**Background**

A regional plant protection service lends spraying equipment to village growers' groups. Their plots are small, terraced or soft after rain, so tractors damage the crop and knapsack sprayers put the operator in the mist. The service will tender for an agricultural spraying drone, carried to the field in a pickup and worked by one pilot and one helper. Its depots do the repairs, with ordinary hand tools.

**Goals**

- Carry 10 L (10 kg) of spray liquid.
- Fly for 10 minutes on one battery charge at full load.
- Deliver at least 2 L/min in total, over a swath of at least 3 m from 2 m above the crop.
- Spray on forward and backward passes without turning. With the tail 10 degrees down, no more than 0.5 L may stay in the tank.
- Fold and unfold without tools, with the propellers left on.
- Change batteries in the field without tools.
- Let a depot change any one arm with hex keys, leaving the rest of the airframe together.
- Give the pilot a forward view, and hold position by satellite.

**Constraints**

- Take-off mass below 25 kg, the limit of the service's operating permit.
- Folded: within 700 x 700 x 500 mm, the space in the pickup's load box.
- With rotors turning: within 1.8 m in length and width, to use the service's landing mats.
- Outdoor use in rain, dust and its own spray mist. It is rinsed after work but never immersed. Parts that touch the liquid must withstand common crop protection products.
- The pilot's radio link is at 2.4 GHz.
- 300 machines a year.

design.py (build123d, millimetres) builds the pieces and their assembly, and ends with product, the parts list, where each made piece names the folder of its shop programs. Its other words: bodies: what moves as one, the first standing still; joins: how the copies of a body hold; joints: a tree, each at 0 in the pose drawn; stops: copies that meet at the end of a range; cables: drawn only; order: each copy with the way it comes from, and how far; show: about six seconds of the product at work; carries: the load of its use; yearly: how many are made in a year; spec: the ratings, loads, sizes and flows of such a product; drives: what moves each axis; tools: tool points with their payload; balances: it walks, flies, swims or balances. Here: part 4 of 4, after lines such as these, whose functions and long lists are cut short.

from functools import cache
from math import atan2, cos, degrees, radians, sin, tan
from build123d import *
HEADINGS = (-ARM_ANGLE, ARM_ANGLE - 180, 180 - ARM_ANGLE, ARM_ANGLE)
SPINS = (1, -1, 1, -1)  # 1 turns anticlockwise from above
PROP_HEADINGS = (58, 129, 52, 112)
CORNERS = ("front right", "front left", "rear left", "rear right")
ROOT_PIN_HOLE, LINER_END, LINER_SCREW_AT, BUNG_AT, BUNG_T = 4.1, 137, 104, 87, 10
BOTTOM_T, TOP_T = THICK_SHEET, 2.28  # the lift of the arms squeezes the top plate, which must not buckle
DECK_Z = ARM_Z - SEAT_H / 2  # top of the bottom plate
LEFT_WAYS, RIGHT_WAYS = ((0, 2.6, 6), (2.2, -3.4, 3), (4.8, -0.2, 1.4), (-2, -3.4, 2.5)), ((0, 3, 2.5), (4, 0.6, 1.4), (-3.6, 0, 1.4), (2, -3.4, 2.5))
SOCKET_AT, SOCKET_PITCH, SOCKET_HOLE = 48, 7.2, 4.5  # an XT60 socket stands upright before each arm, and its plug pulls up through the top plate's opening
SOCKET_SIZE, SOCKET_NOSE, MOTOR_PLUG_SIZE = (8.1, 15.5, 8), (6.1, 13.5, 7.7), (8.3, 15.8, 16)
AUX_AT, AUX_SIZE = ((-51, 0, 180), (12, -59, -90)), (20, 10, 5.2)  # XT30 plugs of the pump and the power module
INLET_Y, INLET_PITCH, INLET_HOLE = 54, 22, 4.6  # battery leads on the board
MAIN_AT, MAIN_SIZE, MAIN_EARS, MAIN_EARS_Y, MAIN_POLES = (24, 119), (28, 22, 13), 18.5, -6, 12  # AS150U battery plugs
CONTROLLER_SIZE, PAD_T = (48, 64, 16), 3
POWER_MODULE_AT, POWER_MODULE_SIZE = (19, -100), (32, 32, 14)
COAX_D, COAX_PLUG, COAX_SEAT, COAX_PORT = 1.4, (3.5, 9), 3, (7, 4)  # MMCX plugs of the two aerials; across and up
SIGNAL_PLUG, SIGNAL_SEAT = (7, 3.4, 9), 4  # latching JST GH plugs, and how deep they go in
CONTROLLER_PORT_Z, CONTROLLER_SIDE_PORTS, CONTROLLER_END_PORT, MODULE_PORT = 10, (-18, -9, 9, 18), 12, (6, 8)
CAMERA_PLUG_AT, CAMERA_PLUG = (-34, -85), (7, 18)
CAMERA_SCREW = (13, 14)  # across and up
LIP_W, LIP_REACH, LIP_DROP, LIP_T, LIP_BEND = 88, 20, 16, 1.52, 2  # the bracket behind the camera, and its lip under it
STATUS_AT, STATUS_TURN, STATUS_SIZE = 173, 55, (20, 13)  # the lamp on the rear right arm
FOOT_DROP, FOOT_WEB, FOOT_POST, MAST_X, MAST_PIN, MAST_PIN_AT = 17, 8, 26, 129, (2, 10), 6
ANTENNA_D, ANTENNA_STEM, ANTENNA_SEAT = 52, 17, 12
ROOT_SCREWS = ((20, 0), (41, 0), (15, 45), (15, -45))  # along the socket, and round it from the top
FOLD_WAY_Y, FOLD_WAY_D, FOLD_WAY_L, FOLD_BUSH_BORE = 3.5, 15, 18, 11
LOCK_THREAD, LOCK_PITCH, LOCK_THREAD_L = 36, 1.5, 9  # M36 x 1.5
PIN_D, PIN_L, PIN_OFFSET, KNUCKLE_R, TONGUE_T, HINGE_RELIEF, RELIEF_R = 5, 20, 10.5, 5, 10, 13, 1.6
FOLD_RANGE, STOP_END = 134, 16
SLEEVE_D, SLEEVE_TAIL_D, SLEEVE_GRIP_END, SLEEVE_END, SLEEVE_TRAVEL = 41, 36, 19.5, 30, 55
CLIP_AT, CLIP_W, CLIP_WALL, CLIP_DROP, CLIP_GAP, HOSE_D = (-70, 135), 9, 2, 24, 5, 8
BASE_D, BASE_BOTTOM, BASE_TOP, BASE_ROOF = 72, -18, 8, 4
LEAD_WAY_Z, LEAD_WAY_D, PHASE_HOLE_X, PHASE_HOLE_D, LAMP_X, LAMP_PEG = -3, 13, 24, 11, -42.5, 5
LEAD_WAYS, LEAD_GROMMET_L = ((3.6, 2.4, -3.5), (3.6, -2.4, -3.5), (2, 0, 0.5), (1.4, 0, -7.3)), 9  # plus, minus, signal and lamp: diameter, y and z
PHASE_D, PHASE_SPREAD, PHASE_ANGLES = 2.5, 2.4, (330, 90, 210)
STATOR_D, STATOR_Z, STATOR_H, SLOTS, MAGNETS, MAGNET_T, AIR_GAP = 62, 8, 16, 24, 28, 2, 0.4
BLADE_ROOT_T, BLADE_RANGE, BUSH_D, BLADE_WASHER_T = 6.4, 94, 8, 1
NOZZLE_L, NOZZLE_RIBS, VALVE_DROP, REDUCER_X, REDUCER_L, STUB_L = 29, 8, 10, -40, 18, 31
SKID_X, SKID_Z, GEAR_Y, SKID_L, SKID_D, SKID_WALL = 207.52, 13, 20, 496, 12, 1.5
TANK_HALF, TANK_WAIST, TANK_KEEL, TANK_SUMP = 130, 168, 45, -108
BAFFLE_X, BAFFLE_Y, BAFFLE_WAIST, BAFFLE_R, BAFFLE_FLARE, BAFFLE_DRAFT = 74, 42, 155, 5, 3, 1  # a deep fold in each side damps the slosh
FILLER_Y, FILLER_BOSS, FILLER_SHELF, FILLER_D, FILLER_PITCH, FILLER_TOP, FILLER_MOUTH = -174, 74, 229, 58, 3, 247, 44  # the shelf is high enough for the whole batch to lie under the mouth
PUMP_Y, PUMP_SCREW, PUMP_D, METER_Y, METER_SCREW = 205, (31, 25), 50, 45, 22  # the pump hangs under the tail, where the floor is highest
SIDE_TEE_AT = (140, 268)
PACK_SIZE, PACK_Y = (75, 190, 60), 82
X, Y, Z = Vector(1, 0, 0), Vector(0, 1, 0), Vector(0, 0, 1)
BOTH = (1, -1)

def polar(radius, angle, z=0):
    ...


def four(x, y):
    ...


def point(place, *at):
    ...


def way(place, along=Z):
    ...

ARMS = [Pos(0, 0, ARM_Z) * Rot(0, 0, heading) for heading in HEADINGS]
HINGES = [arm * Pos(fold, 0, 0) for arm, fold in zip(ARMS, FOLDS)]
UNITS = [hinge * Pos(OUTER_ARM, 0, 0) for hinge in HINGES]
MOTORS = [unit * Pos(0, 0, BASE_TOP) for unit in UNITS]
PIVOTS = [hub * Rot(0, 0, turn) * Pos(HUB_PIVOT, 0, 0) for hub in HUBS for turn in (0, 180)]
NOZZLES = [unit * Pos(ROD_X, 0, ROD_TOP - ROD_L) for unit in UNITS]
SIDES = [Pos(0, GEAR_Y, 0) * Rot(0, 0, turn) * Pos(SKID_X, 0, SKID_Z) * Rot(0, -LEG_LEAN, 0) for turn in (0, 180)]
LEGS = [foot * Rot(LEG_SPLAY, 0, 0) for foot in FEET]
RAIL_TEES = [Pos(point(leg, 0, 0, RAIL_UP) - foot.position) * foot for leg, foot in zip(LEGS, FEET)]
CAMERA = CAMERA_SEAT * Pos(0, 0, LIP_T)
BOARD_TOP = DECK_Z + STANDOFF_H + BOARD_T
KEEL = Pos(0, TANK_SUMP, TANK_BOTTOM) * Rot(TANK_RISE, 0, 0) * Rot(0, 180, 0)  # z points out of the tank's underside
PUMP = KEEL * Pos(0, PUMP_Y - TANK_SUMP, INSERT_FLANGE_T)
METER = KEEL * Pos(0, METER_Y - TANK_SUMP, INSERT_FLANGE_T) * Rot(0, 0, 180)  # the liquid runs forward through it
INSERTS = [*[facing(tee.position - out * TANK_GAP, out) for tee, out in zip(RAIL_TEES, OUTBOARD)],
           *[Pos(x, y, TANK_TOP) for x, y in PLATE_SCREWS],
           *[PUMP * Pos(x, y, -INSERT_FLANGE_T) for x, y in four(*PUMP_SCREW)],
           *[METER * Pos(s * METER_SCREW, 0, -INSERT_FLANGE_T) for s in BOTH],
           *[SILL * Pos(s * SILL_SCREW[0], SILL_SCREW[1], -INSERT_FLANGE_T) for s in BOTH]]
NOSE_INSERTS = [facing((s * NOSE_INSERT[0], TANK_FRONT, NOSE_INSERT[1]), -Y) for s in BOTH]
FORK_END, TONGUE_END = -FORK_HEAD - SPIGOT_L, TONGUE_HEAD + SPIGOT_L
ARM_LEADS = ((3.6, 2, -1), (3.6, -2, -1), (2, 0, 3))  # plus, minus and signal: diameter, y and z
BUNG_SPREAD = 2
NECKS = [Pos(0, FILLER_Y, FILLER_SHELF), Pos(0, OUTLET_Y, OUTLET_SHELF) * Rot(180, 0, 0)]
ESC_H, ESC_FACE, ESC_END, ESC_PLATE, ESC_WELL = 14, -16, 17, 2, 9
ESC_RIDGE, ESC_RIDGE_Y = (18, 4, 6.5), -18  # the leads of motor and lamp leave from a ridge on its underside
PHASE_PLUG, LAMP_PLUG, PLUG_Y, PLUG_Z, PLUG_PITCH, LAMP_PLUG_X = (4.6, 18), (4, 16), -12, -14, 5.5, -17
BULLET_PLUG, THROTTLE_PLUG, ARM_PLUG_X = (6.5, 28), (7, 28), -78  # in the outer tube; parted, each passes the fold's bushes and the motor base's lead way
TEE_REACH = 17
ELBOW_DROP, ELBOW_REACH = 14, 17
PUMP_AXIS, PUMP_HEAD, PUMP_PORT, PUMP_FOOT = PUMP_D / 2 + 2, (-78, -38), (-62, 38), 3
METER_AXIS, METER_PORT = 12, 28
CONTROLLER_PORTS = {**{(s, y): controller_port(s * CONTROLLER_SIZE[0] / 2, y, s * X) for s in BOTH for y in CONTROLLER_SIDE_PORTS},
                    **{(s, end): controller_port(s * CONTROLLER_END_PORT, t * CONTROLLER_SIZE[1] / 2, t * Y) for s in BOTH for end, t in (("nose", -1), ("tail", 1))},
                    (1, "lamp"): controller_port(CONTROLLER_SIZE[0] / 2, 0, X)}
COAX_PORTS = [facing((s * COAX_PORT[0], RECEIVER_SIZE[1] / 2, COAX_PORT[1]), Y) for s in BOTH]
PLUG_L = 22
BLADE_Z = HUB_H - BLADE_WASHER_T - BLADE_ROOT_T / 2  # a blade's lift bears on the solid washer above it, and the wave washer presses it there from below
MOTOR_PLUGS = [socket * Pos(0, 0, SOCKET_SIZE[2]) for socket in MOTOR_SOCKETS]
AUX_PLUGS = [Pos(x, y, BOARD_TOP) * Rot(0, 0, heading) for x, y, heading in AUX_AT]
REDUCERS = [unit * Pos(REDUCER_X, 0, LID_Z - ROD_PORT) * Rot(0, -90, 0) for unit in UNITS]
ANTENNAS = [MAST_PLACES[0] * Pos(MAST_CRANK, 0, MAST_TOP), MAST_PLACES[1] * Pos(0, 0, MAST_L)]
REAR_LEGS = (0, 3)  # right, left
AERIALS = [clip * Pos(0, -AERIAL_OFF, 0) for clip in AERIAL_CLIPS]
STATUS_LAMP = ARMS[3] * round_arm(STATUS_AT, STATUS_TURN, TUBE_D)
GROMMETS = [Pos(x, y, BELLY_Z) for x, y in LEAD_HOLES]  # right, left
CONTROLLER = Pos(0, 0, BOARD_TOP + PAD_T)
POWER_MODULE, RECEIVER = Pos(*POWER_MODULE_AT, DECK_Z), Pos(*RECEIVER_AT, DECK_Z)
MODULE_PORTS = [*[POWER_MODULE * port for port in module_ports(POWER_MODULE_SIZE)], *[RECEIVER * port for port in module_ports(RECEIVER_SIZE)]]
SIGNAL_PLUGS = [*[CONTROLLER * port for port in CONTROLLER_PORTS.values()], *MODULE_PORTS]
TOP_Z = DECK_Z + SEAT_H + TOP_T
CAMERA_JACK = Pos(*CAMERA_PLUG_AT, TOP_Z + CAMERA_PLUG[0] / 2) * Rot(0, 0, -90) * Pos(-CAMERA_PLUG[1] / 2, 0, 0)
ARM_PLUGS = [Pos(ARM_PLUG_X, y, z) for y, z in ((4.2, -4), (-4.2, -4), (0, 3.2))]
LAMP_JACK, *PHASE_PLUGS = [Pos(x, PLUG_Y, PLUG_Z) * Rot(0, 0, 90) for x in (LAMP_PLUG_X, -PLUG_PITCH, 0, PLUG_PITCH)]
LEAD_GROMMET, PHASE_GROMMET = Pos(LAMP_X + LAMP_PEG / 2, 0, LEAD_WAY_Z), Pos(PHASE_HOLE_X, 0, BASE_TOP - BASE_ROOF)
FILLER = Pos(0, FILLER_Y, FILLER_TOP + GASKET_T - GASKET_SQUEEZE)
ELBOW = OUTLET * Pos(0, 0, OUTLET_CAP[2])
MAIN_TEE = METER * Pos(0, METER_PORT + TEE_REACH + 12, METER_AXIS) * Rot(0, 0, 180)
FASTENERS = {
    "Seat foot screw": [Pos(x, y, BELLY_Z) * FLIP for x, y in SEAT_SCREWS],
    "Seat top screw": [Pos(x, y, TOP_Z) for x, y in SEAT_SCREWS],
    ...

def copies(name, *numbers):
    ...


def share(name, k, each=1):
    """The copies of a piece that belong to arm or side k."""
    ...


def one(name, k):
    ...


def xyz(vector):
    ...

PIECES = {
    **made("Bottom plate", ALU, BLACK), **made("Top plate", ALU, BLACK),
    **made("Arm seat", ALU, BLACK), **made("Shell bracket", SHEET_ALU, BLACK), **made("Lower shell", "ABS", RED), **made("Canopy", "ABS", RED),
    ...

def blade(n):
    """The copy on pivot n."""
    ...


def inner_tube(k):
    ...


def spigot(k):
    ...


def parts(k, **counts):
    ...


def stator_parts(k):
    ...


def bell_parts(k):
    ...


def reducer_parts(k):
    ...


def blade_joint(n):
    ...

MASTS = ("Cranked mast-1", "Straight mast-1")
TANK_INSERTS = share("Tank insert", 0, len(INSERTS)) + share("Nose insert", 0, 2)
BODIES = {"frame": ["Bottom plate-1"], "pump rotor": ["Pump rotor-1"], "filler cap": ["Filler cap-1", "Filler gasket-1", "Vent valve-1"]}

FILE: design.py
JOINTS = [{"name": "pump", "type": "hinge", "on": "frame", "moves": "pump rotor", "at": xyz(point(PUMP, 0, 0, PUMP_AXIS)), "axis": xyz(way(PUMP, Y))},
          {"name": "filler cap", "type": "screw", "on": "frame", "moves": "filler cap", "at": xyz(FILLER.position), "axis": [0, 0, 1], "pitch": FILLER_PITCH, "range": [0, 1800], "comes_out": True}]
DRIVES = [{"joint": "pump", "by": ["Pump-1", "Pump rotor-1"], "rated": 0.15, "peak": 0.3, "speed": 18000}]
# Pad, mat, slide sheet, controller, power module, receiver and status lamp stick on adhesive tape
# The strap closes by hook and loop, the plugs hold by their sprung contacts and latches, and the reducers by their collets
# The necks are spin-welded, and the inserts are pressed in hot. The hose tees hang in their hoses, and the in-line plugs on their leads.
JOINS = [["Damping pad-1", "Power board-1", "glue"], ["Flight controller-1", "Damping pad-1", "glue"], ["Power module-1", "Bottom plate-1", "glue"], ["Receiver-1", "Bottom plate-1", "glue"],
         ["Status lamp-1", "Rear tube-2", "glue"], ["Satellite antenna-1", "Cranked mast-1", "glue"], ["Satellite antenna-2", "Straight mast-1", "glue"],
         ["Battery mat-1", "Battery plate-1", "glue"], ["Slide sheet-1", "Battery plate-1", "glue"], ["Filler neck-1", "Tank-1", "weld"], ["Outlet neck-1", "Tank-1", "weld"],
         ["Vent valve-1", "Filler cap-1", "press"], ["Filler gasket-1", "Filler cap-1", "press"], ["Outlet gasket-1", "Outlet cap-1", "press"], *[[one("Auxiliary plug", n), "Power board-1", "solder"] for n in range(2)],
         *[[insert, "Tank-1", "press"] for insert in TANK_INSERTS], ["Filler strainer-1", "Filler neck-1", "rests"], ["Canopy seal-1", "Lower shell-1", "glue"],
         *[[name, "Bottom plate-1", "snap"] for name in ("Grommet-1", "Signal grommet-1")],
         *[[one("Mast pin", n), mast, "press"] for n, mast in enumerate(MASTS)],
         *[[*pair, "press"] for n, k in enumerate(REAR_LEGS) for pair in ((one("Aerial clip", n), one("Leg", k)), (one("Radio aerial", n), one("Aerial clip", n)), (one("Coax plug", n), "Receiver-1"))],
         *[[one("Signal plug", n), unit, "press"] for n, unit in enumerate(["Flight controller-1"] * len(CONTROLLER_PORTS) + ["Power module-1"] * 2 + ["Receiver-1"] * 2)],
         *[[one("Skid sleeve", n), one("Skid", n // 3), "press"] for n in range(6)], *[[one("Skid plug", n), one("Skid", n // 2), "press"] for n in range(4)],
         *[[one("Battery plug", n), one("Battery socket", n), "press"] for n in range(2)], *[["Battery strap-1", pack, "tie"] for pack in copies("Battery pack", 1, 2)]]
UNSCREWED = 360 * LOCK_THREAD_L / LOCK_PITCH
SLEEVE_REACH = CLIP_AT[1] - CLIP_W / 2 - SLEEVE_END  # off its thread it slides on the tube, as far as the hose clip
STOPS, PARKED = [], []
for k, corner in enumerate(CORNERS):
    arm, sleeve, rotor, root = f"{corner} arm", f"{corner} sleeve", f"{corner} rotor", one("Root socket", k) if k < 2 else inner_tube(k)
    BODIES[arm] = [one("Spigot screw", 2 * k + 1), one("Hose clip", 2 * k + 1), one("Fold bush", 2 * k + 1), *stator_parts(k), *reducer_parts(k), *parts(k, Phase_plug=3, Lamp_plug=1, Bullet_plug=2, Throttle_plug=1),
                   *parts(k, Hinge_tongue=1, Outer_tube=1, Motor_base=1, Tube_seal=1, Lead_grommet=1, Phase_grommet=1, Clamp_cap=1, Arm_lamp=1, Speed_controller=1, Motor_lid=1, Motor_guard=1, Rod_socket=1, Drop_rod=1, Nozzle_body=1, Nozzle_cap=1,
                          Hose_nipple=1, Nozzle_hose=1, Clamp_screw=4, Clocking_screw=1, Motor_screw=4, Lid_screw=2, Guard_screw=2, Rod_screw=3)]
    BODIES[sleeve] = parts(k, Lock_sleeve=1, Sleeve_ring=1)
    BODIES[rotor] = [*bell_parts(k), *parts(k, Propeller_hub=1, Hub_bar=1, Hub_screw=4, Bar_screw=1, Blade_bolt=2, Blade_bush=2, Blade_washer=2, Wave_washer=2)]
    # To fold, the hub is set across the arm, both blades are laid back along it, and the sleeve is run off its thread.
    PARKED.append({rotor: (HEADINGS[k] + 90 - PROP_HEADINGS[k]) % 360, blade_joint(2 * k): 84, blade_joint(2 * k + 1): -84, f"{sleeve}.turn": UNSCREWED, f"{sleeve}.slide": SLEEVE_TRAVEL})
    # In flight the sleeve locks the fold. Unlocked, the arm stays where it is put: the disc springs press the tongue with 320 N and brake it with about 0.8 N m, enough for a slope of 15 degrees
    # For its first 9 mm the sleeve runs on the fork's thread, so that its turn and its slide go together
    JOINTS += [{"name": f"{corner} fold", "type": "hinge", "on": "frame", "moves": arm, "at": xyz(point(HINGES[k], 0, -PIN_OFFSET, 0)), "axis": [0, 0, -1], "range": [0, FOLD_RANGE], "after": PARKED[k],
                "holds_by": [one("Hinge spring", 2 * k), one("Hinge tongue", k)]},
               {"name": sleeve, "type": "turn-slide", "on": arm, "moves": sleeve, "at": xyz(HINGES[k].position), "axis": xyz(way(HINGES[k], X)), "range": [0, SLEEVE_REACH]},
               {"name": rotor, "type": "hinge", "on": arm, "moves": rotor, "at": xyz(MOTORS[k].position), "axis": [0, 0, 1]}]
    # 150 KV gives 0.064 N m an ampere, and the speed controller is set to 38 A
    DRIVES.append({"joint": rotor, "by": [one("Motor stator", k), one("Motor bell", k)], "rated": 1.6, "peak": 2.4, "speed": 33600})
    STOPS += [{"joint": f"{corner} fold", "at": at, "between": [one("Hinge tongue", k), one("Hinge fork", k)]} for at in (0, FOLD_RANGE)]
    for n in (2 * k, 2 * k + 1):
        BODIES[blade_joint(n)] = [blade(n)]
        JOINTS.append({"name": blade_joint(n), "type": "hinge", "on": rotor, "moves": blade_joint(n), "at": xyz(point(PIVOTS[n], 0, 0, BLADE_Z)), "axis": [0, 0, 1],
                       "range": [-BLADE_RANGE, BLADE_RANGE], "holds_by": [one("Wave washer", n), blade(n)]})
    JOINS += [[one("Arm seat", k), root, "clamp"], [one("Inner seat", k), spigot(k), "clamp"], [one("Root ring", k), root, "press"], [spigot(k), inner_tube(k), "glue"], [one("Root bung", k), spigot(k), "press"],
              [one("Fold bush", 2 * k), one("Hinge fork", k), "press"], [one("Fold bush", 2 * k + 1), one("Hinge tongue", k), "press"],
              [one("Hinge fork", k), inner_tube(k), "glue"], [one("Hinge tongue", k), one("Outer tube", k), "glue"], [one("Hinge pin", k), one("Hinge fork", k), "press"],
              [one("Hose clip", 2 * k), inner_tube(k), "press"], [one("Hose clip", 2 * k + 1), one("Outer tube", k), "press"], [one("Clamp cap", k), one("Outer tube", k), "clamp"],
              [one("Arm lamp", k), one("Motor base", k), "glue"], [one("Lead grommet", k), one("Motor base", k), "press"], [one("Phase grommet", k), one("Motor base", k), "press"], [one("Drop rod", k), one("Rod socket", k), "glue"],
              [one("Nozzle hose", k), one("Hose nipple", k), "press"], [one("Nozzle hose", k), one("Hose reducer", k), "press"],
              [one("Motor socket", k), "Power board-1", "solder"], [one("Motor plug", k), one("Motor socket", k), "press"]]


# ---- Order of assembly
def put(names, along=Z, travel=30, **more):
    return {"put": [names] if isinstance(names, str) else names, "from": xyz(along), "travel": travel, **more}


def driven(name, *numbers, travel=25):
    """Fasteners, by their numbers from 0, each along its own axis."""
    steps = {}
    for n in numbers or range(len(FASTENERS[name])):
        steps.setdefault(tuple(xyz(way(FASTENERS[name][n]))), []).append(one(name, n))
    return [put(names, along, travel) for along, names in steps.items()]


def group(name, *steps):
    return {"group": name, "steps": list(steps)}


def span(k, each):
    return range(k * each, (k + 1) * each)


def side_frame(s):
    along, out = way(SIDES[s], Y), way(SIDES[s], X)
    halves = lambda tee, *hands: [one(f"{tee} tee {hand}", k) for k, hand in zip(span(s, 2), hands)]
    clip = lambda k: [put(one("Aerial clip", s), way(LEGS[k]), 55)] * (k in REAR_LEGS)
    legs = [group(f"leg {k + 1}", put(one("Leg", k)), *clip(k), put(one("Leg socket", k), way(LEGS[k]), 40), *driven("Leg bolt", k + 4, travel=35), *driven("Tee nut", k + 12)) for k in span(s, 2)]
    return [*legs, group(f"side frame {s + 1}", put(one("Skid", s)), put(one("Skid sleeve", 3 * s + 1), along, 310), put(halves("Skid", "left", "right"), -out), *[put(f"@leg {k + 1}", out) for k in span(s, 2)],
                         put(halves("Rail", "left", "right"), -out), put(one("Tank rail", s), out), put(halves("Skid", "right", "left") + halves("Rail", "right", "left"), out),
                         *driven("Leg bolt", *span(s, 2), travel=35), *driven("Tee bolt", *span(s, 2), *span(s + 2, 2), travel=30), *driven("Tee nut", *span(s, 2), *span(s + 2, 2), *span(s + 4, 2)),
                         *[put(one(name, n), end * along, 110) for end, sleeve, plug in ((-1, 3 * s, 2 * s + 1), (1, 3 * s + 2, 2 * s)) for name, n in (("Skid sleeve", sleeve), ("Skid plug", plug))])]


def arm_steps(k):
    out, aside, corner = way(ARMS[k], X), way(ARMS[k], -Y), CORNERS[k]
    root = [put(spigot(k), -out, 60), *(driven("Root screw", *span(k, len(ROOT_SCREWS))) if k < 2 else driven("Spigot screw", k + 6)), put(one("Root bung", k), -out)]
    halves = [group(f"{corner} {half}", put(one(f"Hinge {half}", k)), put(one("Fold bush", 2 * k + n), s * out, 20)) for n, (half, s) in enumerate((("fork", 1), ("tongue", -1)))]
    return [group(f"{corner} lid", put(one("Motor lid", k)), put(one("Rod socket", k), -Z), *driven("Rod screw", *span(k, 3)), put(one("Hose nipple", k), -out, 10),
                  put(one("Drop rod", k), -Z), put(parts(k, Nozzle_body=1, Nozzle_cap=1), -Z)),
            group(f"{corner} motor unit", put(one("Motor base", k)), put(stator_parts(k) + bell_parts(k)), put(one("Phase grommet", k), -Z), put(one("Arm lamp", k), -Z), put(one("Speed controller", k), -Z),
                  *driven("Motor screw", *span(k, 4), travel=35), put(one("Lead grommet", k), -out, 55), put(one("Tube seal", k), -out, 35), put(parts(k, Phase_plug=3, Lamp_plug=1), -Z), put(f"@{corner} lid", -Z),
                  *driven("Lid screw", *span(k, 2)), put(one("Motor guard", k), out, 40), *driven("Guard screw", *span(k, 2))),
            group(f"{corner} sleeve", put(one("Lock sleeve", k)), put(one("Sleeve ring", k), out, 10)), *halves,
            group(f"{corner} arm", put(f"@{corner} fork"), put(f"@{corner} tongue", out), *[put(name, aside, 15) for name in parts(k, Hinge_shim=1, Hinge_spring=2)], put(one("Hinge pin", k)),
                  put(inner_tube(k), -out, 45), put(one("Outer tube", k), out, 45),
                  *driven("Spigot screw", *span(k, 2)), put(f"@{corner} sleeve", out, 270), put(one("Hose clip", 2 * k), -out, 220), put(one("Hose clip", 2 * k + 1), out, 120), *root,
                  put(one("Root ring", k), -out, 80), put(parts(k, Bullet_plug=2, Throttle_plug=1), out, 40), put(f"@{corner} motor unit", out, 45), put(one("Clamp cap", k)), *driven("Clamp screw", *span(k, 4)), *driven("Clocking screw", k)),
            put(f"@{corner} arm", out, 80), *driven("Seat pinch screw", *span(k, 2))]


def propeller_steps(k):
    return [put(one("Propeller hub", k)), *driven("Hub screw", *span(k, 4)), put(share("Blade bush", k, 2)), put(share("Wave washer", k, 2)), put([blade(n) for n in span(k, 2)]), put(share("Blade washer", k, 2)),
            put(one("Hub bar", k)), *driven("Bar screw", k), *driven("Blade bolt", *span(k, 2))]


ORDER = [put("Bottom plate-1"), put(["Grommet-1", "Signal grommet-1"]), put(share("Inner seat", 0, 4) + share("Arm seat", 0, 4)), *driven("Seat foot screw"), put(share("Standoff", 0, 4) + share("Battery socket", 0, 2)), *driven("Deck screw"),
         put("Lower shell-1", -Z), put(share("Shell bracket", 0, 4)), *driven("Shell screw"), put("Canopy seal-1", -Z), put(share("Antenna foot", 0, 2), -Z, 50), *driven("Antenna screw"),
         *side_frame(0), put("@side frame 1", -Z), *side_frame(1), put("@side frame 2", -Z), *driven("Leg screw"),
         group("board", put("Power board-1"), put(share("Motor socket", 0, 4) + share("Auxiliary plug", 0, 2) + ["Damping pad-1"]), put("Flight controller-1")), put("@board", Z, 50), *driven("Board screw"), put(["Power module-1", "Receiver-1"]),
         *[put(one("Signal plug", n), way(at), 6) for n, at in enumerate(SIGNAL_PLUGS)],
         *[put(one("Radio aerial", n), -way(at), 30) for n, at in enumerate(AERIALS)], put(share("Coax plug", 0, 2), Y, 5),
         group("filler", put("Filler cap-1"), put("Filler gasket-1", -Z), put("Vent valve-1", Z, 15)), group("outlet", put("Outlet cap-1"), put("Outlet gasket-1")),
         group("tank", put("Tank-1"), *[put(insert, way(at), 15) for insert, at in zip(TANK_INSERTS, INSERTS + NOSE_INSERTS)],
               put("Filler neck-1"), put("Outlet neck-1", -Z), put("Filler strainer-1", Z, 50), put("Outlet strainer-1", -Z, 50),
               put("@outlet", -Z), put(["Outlet elbow-1", "Elbow collar-1"], -Z),
               put(["Pump-1", "Pump rotor-1"], way(KEEL)), put("Flow meter-1", way(KEEL)), put(share("Wide washer", 0, 4), way(KEEL)), *driven("Pump screw"), *driven("Meter screw"),
               put("Battery plate-1"), put(share("Wide washer", 1, 4)), *driven("Plate screw"),
               put("Slide sheet-1"), put("Battery mat-1", Y), put("Battery sill-1"), *driven("Sill screw"), put("@filler")),
         put("@tank", -Z, 220), *[put(one("Tank shim", n), way(tee, Y), 25) for n, tee in enumerate(RAIL_TEES)],
         *[put(one("Wide washer", 8 + n), way(at)) for n, at in enumerate(FASTENERS["Tank bolt"])], *driven("Tank bolt", travel=50),
         *[step for k in range(4) for step in arm_steps(k)], put("Top plate-1"), *driven("Seat top screw"), *driven("Arm screw"), put(share("Motor plug", 0, 4)), put("Camera plug-1"),
         put("Status lamp-1", way(STATUS_LAMP)), group("canopy", put("Canopy-1"), put("Camera bracket-1", way(CAMERA)), put(["Camera-1", "Camera lamp-1", "Camera lamp-2"], way(CAMERA)), *driven("Camera screw")),
         put("@canopy", Z, 100), *driven("Canopy screw"),
         *[step for n, mast in enumerate(MASTS) for step in
           (group(f"mast {n + 1}", put(mast), put(one("Satellite antenna", n)), put(one("Mast pin", n), Y, 15)), put(f"@mast {n + 1}"), *driven("Mast screw", n))],
         *[put(one("Hose tee", n), along) for n, along in enumerate((-Z, X, -X))], *[put(names, -way(ARMS[k], X), 12) for k in range(4) for names in (one("Nozzle hose", k), reducer_parts(k))],
         *[step for k in range(4) for step in propeller_steps(k)],
         {"put": copies("Battery pack", 1, 2), "path": [[0, 0, 5], [0, 230, 0]]}, {"put": ["Battery strap-1"], "in_place": "threaded"}, put(copies("Battery plug", 1, 2), Y)]


# ---- Cables and hoses
def via(place, *stations, body="frame"):
    """Stations (point, direction) in a place's own coordinates."""
    return [[body, xyz(point(place, at)), xyz(way(place, Vector(along).normalized()))] for at, along in stations]


def cable(d, finish, *stretches):
    return {"d": d, "finish": finish, "through": [station for stretch in stretches for station in stretch]}


# Rails
#   44.4 V, 72 A in loaded hover at 22.9 kg and 150 A at full thrust: two 6S packs in series through two AS150U plugs, 8 AWG to the board. Pulling either plug cuts everything; there is no stop button.
#     Nothing opens this rail in flight, since that would drop the aircraft: it has no fuse, a pack's protection cuts only its charging, and each speed controller limits its own current.
#   44.4 V, 18 A in hover and 38 A at peak for each rotor: board, XT60 plug, 12 AWG pair through the arm, bullet plugs, speed controller, three phase leads with bullet plugs, winding.
#   44.4 V, 1.4 A, fused at 5 A: board, XT30 plug, pump with its own controller.
#   44.4 V, 0.5 A, fused at 2 A: board, XT30 plug, power module, which also measures the rail's voltage.
#   12 V, 0.8 A from the power module: camera and lamps through the camera plug, and from there the receiver.
#   5 V, 1.4 A from the power module: flight controller, and from it both antennas, the status lamp and the flow meter. Each speed controller gives 5 V to its arm lamp, through the lamp plug.
# Signals: the flight controller sends a pulse width to each speed controller and to the pump, and reads antennas, receiver and flow meter.
#   It reads the rail's voltage from the power module, and each pack's cell voltages, current, charge and temperature through the signal pins of its plug.
#   It warns at 30% of charge or at 60 C, and lands at 15% or 42 V. It starts only with a fence set round the plot, and keeps inside it.
#   The receiver reaches the pilot through two dipole aerials on the rear legs, each on a coaxial lead through a grommet; they lean 42 degrees apart, so that one covers the other's blind cone.
# An arm's three leads are fed in from its root, bullet ends first, and run in a braided sleeve through the fold.
COIL_START, COIL_R, COIL_PITCH, COIL_TURNS = TONGUE_END + 18, 9, 52, 2  # 50 of slack in the outer tube, of which the fold draws 34


def coil(heading):
    """A station at each quarter turn of one lead's slack."""
    ahead = X * COIL_PITCH / radians(360)
    return [(X * COIL_START + ahead * radians(turn) + point(Rot(heading + turn, 0, 0), Y * COIL_R), ahead + point(Rot(heading + turn, 0, 0), Z * COIL_R)) for turn in range(0, 360 * COIL_TURNS + 1, 90)]


HERE = Location()
RED_LEAD, BLACK_LEAD, HOSE = "red rubber", "black rubber", "clear"
CONTROLLER_Z = BOARD_TOP + PAD_T + CONTROLLER_PORT_Z


def plugged(port, sign=1):
    """Where a lead leaves its signal plug; with sign -1, where it arrives."""
    return via(port, (Z * (SIGNAL_PLUG[2] - SIGNAL_SEAT), sign * Z))


def controller(side, port, sign=1):
    return plugged(CONTROLLER * CONTROLLER_PORTS[side, port], sign)


def through_grommet(n, hole, sign):
    """Through one way of the right or left grommet, up or down."""
    x, y, _ = (RIGHT_WAYS, LEFT_WAYS)[n][hole]
    return via(GROMMETS[n], *[((x, y, z), sign * Z) for z in (-3, BOTTOM_T + 3)[::sign]])


# The loops in which the leads of motor and lamp lie under the speed controller: with 20 or more of slack, a parted plug comes out of the base's mouth
PHASE_LOOPS = [[((6, 22, -16), X), ((19, 13.5, -16.5), (1, -1, 0)), ((26, 3.5, -12), (0.3, -0.8, 0.7))],
               [((10, 17.5, -12), X), ((20.5, 9.5, -10.5), (0.6, -0.9, 0.4))],
               [((14, 14, -14), X), ((22.3, 6.5, -13.5), (0, -1, 0.15))]]
LAMP_LOOP, PLUG_LOOP_R = [((-23, 6, -10), (0.6, 1, -0.3)), ((-14, 17, -12), X), ((-10, 12.5, -14), (-0.4, -1, -0.2))], 11
CABLES = []

for k, corner in enumerate(CORNERS):
    arm, (sx, sy) = f"{corner} arm", four(1, 1)[k]
    for (d, y, z), finish, plug, lead_way in zip(ARM_LEADS, (RED_LEAD, BLACK_LEAD, "white rubber"), ARM_PLUGS, LEAD_WAYS):
        if y:  # up from the plug, in a loop that lets it be pulled, and down into the arm's root
            pole, high = y / abs(y) * SOCKET_PITCH / 2, MOTOR_PLUG_SIZE[2]
            start = via(MOTOR_PLUGS[k], ((0, pole, high), Z), ((PLUG_LOOP_R, pole, high + PLUG_LOOP_R + 2), X), ((2 * PLUG_LOOP_R, BUNG_SPREAD * y, high - 2), -Z))
        else:  # round the socket
            start = controller(sx, sy * CONTROLLER_SIDE_PORTS[-1]) + via(ARMS[k], ((SOCKET_AT, -sx * sy * 13, 4), X), ((SOCKET_AT + 2 * PLUG_LOOP_R - 2, 0, 6), X))
        CABLES.append(cable(d, finish, start, via(ARMS[k], *[((x, BUNG_SPREAD * y, BUNG_SPREAD * z), X) for x in (BUNG_AT, BUNG_AT + BUNG_T)]),
                            via(HINGES[k], ((FORK_END, y, z), X), ((-FOLD_WAY_L, y + FOLD_WAY_Y, z), X), ((-2, y + FOLD_WAY_Y, z), X)),
                            via(HINGES[k], ((2, y + FOLD_WAY_Y, z), X), ((FOLD_WAY_L, y + FOLD_WAY_Y, z), X), ((TONGUE_END - 8, y, z), X), *coil(degrees(atan2(z, y)) + 45), body=arm),
                            via(UNITS[k] * plug, ((0, 0, 0), X), body=arm)))
        CABLES.append(cable(d, finish, via(UNITS[k] * plug, (X * BULLET_PLUG[1], X), body=arm), via(UNITS[k], *[((x, *lead_way[1:]), X) for x in (LEAD_GROMMET.position.X, ESC_FACE)], body=arm)))
    for plug, angle, service_loop in zip(PHASE_PLUGS, PHASE_ANGLES, PHASE_LOOPS):
        CABLES.append(cable(PHASE_D, BLACK_LEAD, via(UNITS[k] * plug, (X * (ESC_RIDGE_Y + ESC_RIDGE[1] / 2 - PLUG_Y), X), ((0, 0, 0), X), body=arm)))
        CABLES.append(cable(PHASE_D, BLACK_LEAD, via(UNITS[k] * plug, (X * PHASE_PLUG[1], X), body=arm), via(UNITS[k], *service_loop, body=arm),
                            via(UNITS[k] * PHASE_GROMMET, *[(polar(PHASE_SPREAD, angle, z), Z) for z in (-1, BASE_ROOF + STATOR_Z - 2)], body=arm)))
    d, *lamp_way = LEAD_WAYS[3]
    CABLES.append(cable(d, BLACK_LEAD, via(UNITS[k], ((-ESC_RIDGE[0] / 2, ESC_RIDGE_Y, PLUG_Z), -X), body=arm), via(UNITS[k] * LAMP_JACK, ((0, 0, 0), X), body=arm)))
    CABLES.append(cable(d, BLACK_LEAD, via(UNITS[k], ((LAMP_X - 1.5, 0, BASE_BOTTOM + 5), Z), *[((LEAD_GROMMET.position.X + x, *lamp_way), X) for x in (0.5, LEAD_GROMMET_L)], *LAMP_LOOP, body=arm),
                        via(UNITS[k] * LAMP_JACK, (X * LAMP_PLUG[1], -X), body=arm)))
    CABLES.append(cable(HOSE_D, HOSE, via(HERE, ((sx * SIDE_TEE_AT[0], GEAR_Y + sy * TEE_REACH, SIDE_TEE_AT[1]), sy * Y)), via(HINGES[k], ((CLIP_AT[0], 0, -CLIP_DROP), X)),
                        via(HINGES[k], ((25, 0, -CLIP_DROP - 8), X), ((CLIP_AT[1], 0, -CLIP_DROP), X), body=arm), via(REDUCERS[k], (Z * (REDUCER_L - 3), -Z), body=arm)))
POLE_Z, POLE_X, PACK_DATA_X = DECK_Z + MAIN_SIZE[2] / 2, (MAIN_AT[0] - MAIN_POLES / 2, MAIN_AT[0] + MAIN_POLES / 2), 58
SOCKET_BACK, PLUG_BACK, PACK_END = MAIN_AT[1] - MAIN_SIZE[1] / 2, MAIN_AT[1] + MAIN_SIZE[1] / 2 + PLUG_L, PACK_Y + PACK_SIZE[1] / 2
CABLES.append(cable(6, RED_LEAD, via(HERE, ((POLE_X[0], SOCKET_BACK, POLE_Z), -Y), ((0, SOCKET_BACK - POLE_X[0], POLE_Z), -X), ((-POLE_X[0], SOCKET_BACK, POLE_Z), Y))))
for s, outer, inner in ((1, RED_LEAD, BLACK_LEAD), (-1, BLACK_LEAD, RED_LEAD)):
    CABLES.append(cable(6, outer, via(HERE, ((s * POLE_X[1], SOCKET_BACK, POLE_Z), -Y), ((s * INLET_PITCH / 2, INLET_Y + 8, BOARD_TOP + 3.1), -Y), ((s * INLET_PITCH / 2, INLET_Y, BOARD_TOP + 3), -Y))))
    for x, finish in zip(POLE_X, (inner, outer)):
        CABLES.append(cable(6, finish, via(HERE, ((s * x, PACK_END, POLE_Z - 44), Y), ((s * x, PACK_END + 22, POLE_Z - 22), Z), ((s * x, PACK_END, POLE_Z), -Y), ((s * x, PLUG_BACK, POLE_Z), -Y))))
    CABLES.append(cable(2, "white rubber", via(HERE, ((s * PACK_DATA_X, PACK_END, POLE_Z - 30), Y), ((s * PACK_DATA_X, PACK_END + 14, POLE_Z - 12), Z), ((s * MAIN_AT[0], PACK_END - 16, POLE_Z + 5), -Y),
                                               ((s * MAIN_AT[0], PLUG_BACK, POLE_Z + 4), -Y))))
    CABLES.append(cable(2, "white rubber", via(HERE, ((s * MAIN_AT[0], SOCKET_BACK, POLE_Z + 4), -Y), ((s * 18, 76, CONTROLLER_Z), -Y)), controller(s, "tail", -1)))
    CABLES.append(cable(HOSE_D, HOSE, via(MAIN_TEE, (-s * X * TEE_REACH, -s * X)),
                        via(HERE, ((s * 100, 4, 106), (s, 0.3, 0.2)), ((s * 153, GEAR_Y, 185), Z), ((s * SIDE_TEE_AT[0], GEAR_Y, SIDE_TEE_AT[1] - TEE_REACH), Z))))
# Down each mast, under the rim, and in through a grommet; the left lead hangs in a bow, so that its mast can be lifted out
ANTENNA_WAYS = [(((140, -36, 335), (-0.3, 0.3, -1)), ((130, -4, 296), (-0.3, 1, -0.3)), ((110, 18, 291), (-1, 0.3, 0))), (((-MAST_X - 2, 50, 365), -Z), ((-MAST_X, 24, 313), (0, -0.4, -1)), ((-111, 19, 292), X))]
for n, (s, stations) in enumerate(zip(BOTH, ANTENNA_WAYS)):
    CABLES.append(cable(2.5, BLACK_LEAD, via(ANTENNAS[n], ((0, 13, ANTENNA_STEM - ANTENNA_SEAT), -Z)), via(HERE, *stations), through_grommet(n, -1, 1),
                        via(HERE, ((s * 72, 4, CONTROLLER_Z + 3), (-s, -0.5, 0))), controller(s, CONTROLLER_SIDE_PORTS[1], -1)))
# From each aerial, inboard of its leg, up through a grommet, and along the deck to the receiver
COAX_WAYS = [(((76, 16, 319), (-1, -0.6, 0)), ((54, 0, 314), (-1, -0.8, 0)), ((6, -42, 314), (-1, -1, 0))), (((-76, 20, 319), (1, -0.6, 0)), ((-58, -16, 314), (0.3, -1, 0)), ((-38, -60, 314), (1, -0.8, 0)))]
for n, (s, stations) in enumerate(zip(BOTH, COAX_WAYS)):
    CABLES.append(cable(COAX_D, BLACK_LEAD, via(AERIALS[n], (Z * (CLIP_W + 6), Z)), via(HERE, ((s * 85, 62, 292), -Y), ((s * 86, 38, 292), -Y)), through_grommet(n, -2, 1), via(HERE, *stations),
                        via(RECEIVER * COAX_PORTS[n], (Z * (COAX_PLUG[1] - COAX_SEAT), -Z))))
CABLES += [
    cable(HOSE_D, HOSE, via(ELBOW, ((ELBOW_REACH - 3, 0, ELBOW_DROP), X)), via(HERE, ((66, -44, 74), (0.1, 1, 0.3)), ((70, 30, 92), (0, 1, 0.15)), ((70, 112, 102), (0, 1, 0.1))), via(PUMP, ((-PUMP_PORT[1], PUMP_PORT[0], PUMP_AXIS), X))),
    cable(HOSE_D, HOSE, via(PUMP, ((PUMP_PORT[1], PUMP_PORT[0], PUMP_AXIS), X), ((63, -85, PUMP_AXIS - 3), (0, -1, -0.15)), ((32, -108, METER_AXIS + 6), (-1, 0, -0.2))), via(METER, ((0, -METER_PORT, METER_AXIS), Y))),
    cable(HOSE_D, HOSE, via(METER, ((0, METER_PORT, METER_AXIS), Y)), via(MAIN_TEE, (Y * TEE_REACH, -Y))),
    # The pump's supply, in a loop at the left
    cable(6, BLACK_LEAD, via(AUX_PLUGS[0], ((AUX_SIZE[0] / 2, 0, AUX_SIZE[2] / 2 + 0.5), X)),
          through_grommet(1, 0, -1), via(HERE, ((-116, 32, 284), (-1, 0.4, 0)), ((-152, 48, 292), (-1, 0.2, 0)), ((-178, 48, 266), -Z), ((-172, 46, 190), (0.2, 0, -1)), ((-146, 62, 106), (0.3, 0.7, -0.6)), ((-104, 160, 102), (0.3, 1, 0.15))),
          via(PUMP, ((PUMP_D / 2, 10, PUMP_AXIS), -X))),
    # The flow meter's lead, down the tank's left cheek
    cable(3, BLACK_LEAD, controller(-1, CONTROLLER_SIDE_PORTS[2]), via(HERE, ((-70, 14, CONTROLLER_Z), -X)), through_grommet(1, 1, -1), via(HERE, ((-88, 14, 280), (0, -0.6, -1)), ((-88, -24, 260), (0, -1, -0.3)),
                              ((-118, -78, 230), (-0.5, -0.4, -1)), ((-136, -92, 158), -Z), ((-128, -56, 118), (0.3, 1, -0.5)), ((-94, 12, 94), (0.8, 1, -0.1))), via(METER, ((-15, -8, 18), X))),
    # The pump's speed signal, down the tank's right fold
    cable(2.5, BLACK_LEAD, controller(1, CONTROLLER_SIDE_PORTS[2]), via(HERE, ((72, 20, CONTROLLER_Z), (1, 0.4, 0))), through_grommet(0, 0, -1), via(HERE, ((102, BAFFLE_Y, 230), (0.1, 0, -1)),
                                ((104, BAFFLE_Y, 134), -Z), ((100, 76, 114), (-0.1, 1, 0)), ((78, 180, 120), (-0.4, 1, 0))), via(PUMP, ((-PUMP_D / 2, 10, PUMP_AXIS), X))),
    # The status lamp's lead, under the canopy's rim
    cable(1.4, BLACK_LEAD, via(STATUS_LAMP, ((-STATUS_SIZE[0] / 2, 0, 3), -X)), via(HERE, ((127, 66, 314), (0, -0.6, -1)), ((110, 34, 293), (-1, -1, 0))), through_grommet(0, 1, 1),
          via(HERE, ((72, 12, CONTROLLER_Z + 1), (-1, -0.5, 0))), controller(1, "lamp", -1)),
    *[cable(1.8, finish, via(AUX_PLUGS[1], ((AUX_SIZE[0] / 2, y, AUX_SIZE[2] / 2), X)), via(HERE, ((AUX_AT[1][0] + y, POWER_MODULE_AT[1] + POWER_MODULE_SIZE[1] / 2, DECK_Z + POWER_MODULE_SIZE[2] - 3), -Y))) for y, finish in ((-2.5, RED_LEAD), (2.5, BLACK_LEAD))],
    *[cable(2.5, BLACK_LEAD, plugged(port), via(HERE, ((port.position.X, -78, CONTROLLER_Z + 6), Y)), controller(s, "nose", -1)) for s, port in zip(BOTH, MODULE_PORTS[::3])],
    # Power and video come up through the top plate's opening to the camera plug; from there 190 of lead lie on the plate, so that the canopy lifts clear before it is unplugged
    *[cable(2, BLACK_LEAD, plugged(port), via(HERE, ((port.position.X, -76, CONTROLLER_Z + 8), Y), ((x, -58, TOP_Z - 4), (-1, 0, 0.5))), via(CAMERA_JACK, ((0, s * 1.2, 0), X)))
      for s, x, port in zip(BOTH, (-14, -26), MODULE_PORTS[1:3])],
    cable(3, BLACK_LEAD, via(CAMERA_JACK, (X * CAMERA_PLUG[1], X)),
          via(HERE, *[((x, y, TOP_Z + 3), along) for x, y, along in ((-20, -106, X), (0, -92, (0.5, 1, 0)), (24, -76, X), (44, -92, -Y), (26, -108, -X))], ((4, -118, TOP_Z - 4), (-0.5, -0.3, -1))),
          via(CAMERA, ((0, CAMERA_SCREW[1], -3 - LIP_T), Z), ((0, CAMERA_SCREW[1], 0), Z))),
]

product = {
    "name": "Agricultural spraying quadcopter drone, 10 L",
    "yearly": 300,
    "pieces": PIECES,
    "bodies": BODIES,
    "joins": JOINS,
    "joints": JOINTS,
    "stops": STOPS,
    "drives": DRIVES,
    "tools": [{"on": "Tank-1", "at": [0, GEAR_Y, TANK_WAIST], "payload_kg": 10}],
    "balances": True,
    "cables": CABLES,
    "order": ORDER,
    "carries": [{"on": ["Tank-1"], "newtons": 100}],
    "show": [{"move": {"pump": 3600, **{f"{c} rotor": PARKED[k][f"{c} rotor"] + SPINS[k] * 2160 for k, c in enumerate(CORNERS)}}, "seconds": 3, "steady": True},
             {"move": {name: at for parked in PARKED for name, at in parked.items() if "rotor" not in name}, "seconds": 1.2},
             {"move": {f"{c} fold": FOLD_RANGE for c in CORNERS}, "seconds": 1.8}],
    "spec": {"grams": 12900, "volts": 44.4, "watts": 3000, "run_hours": 0.17, "use": "aircraft, outdoor, wet", "rpm": 5600,
             "flows": [{"of": "water", "bar": 0.1, "in": xyz(point(NECKS[0], 0, 0, 5)), "out": xyz(point(ELBOW, ELBOW_REACH - 4, 0, ELBOW_DROP)), "bore": 6},
                       *[{"of": "water", "bar": 3.5, "in": xyz(point(reducer, 0, 0, REDUCER_L - 4)), "out": xyz(point(nozzle, 0, 0, -NOZZLE_L - 11)), "bore": 1} for reducer, nozzle in zip(REDUCERS, NOZZLES)]]},
}
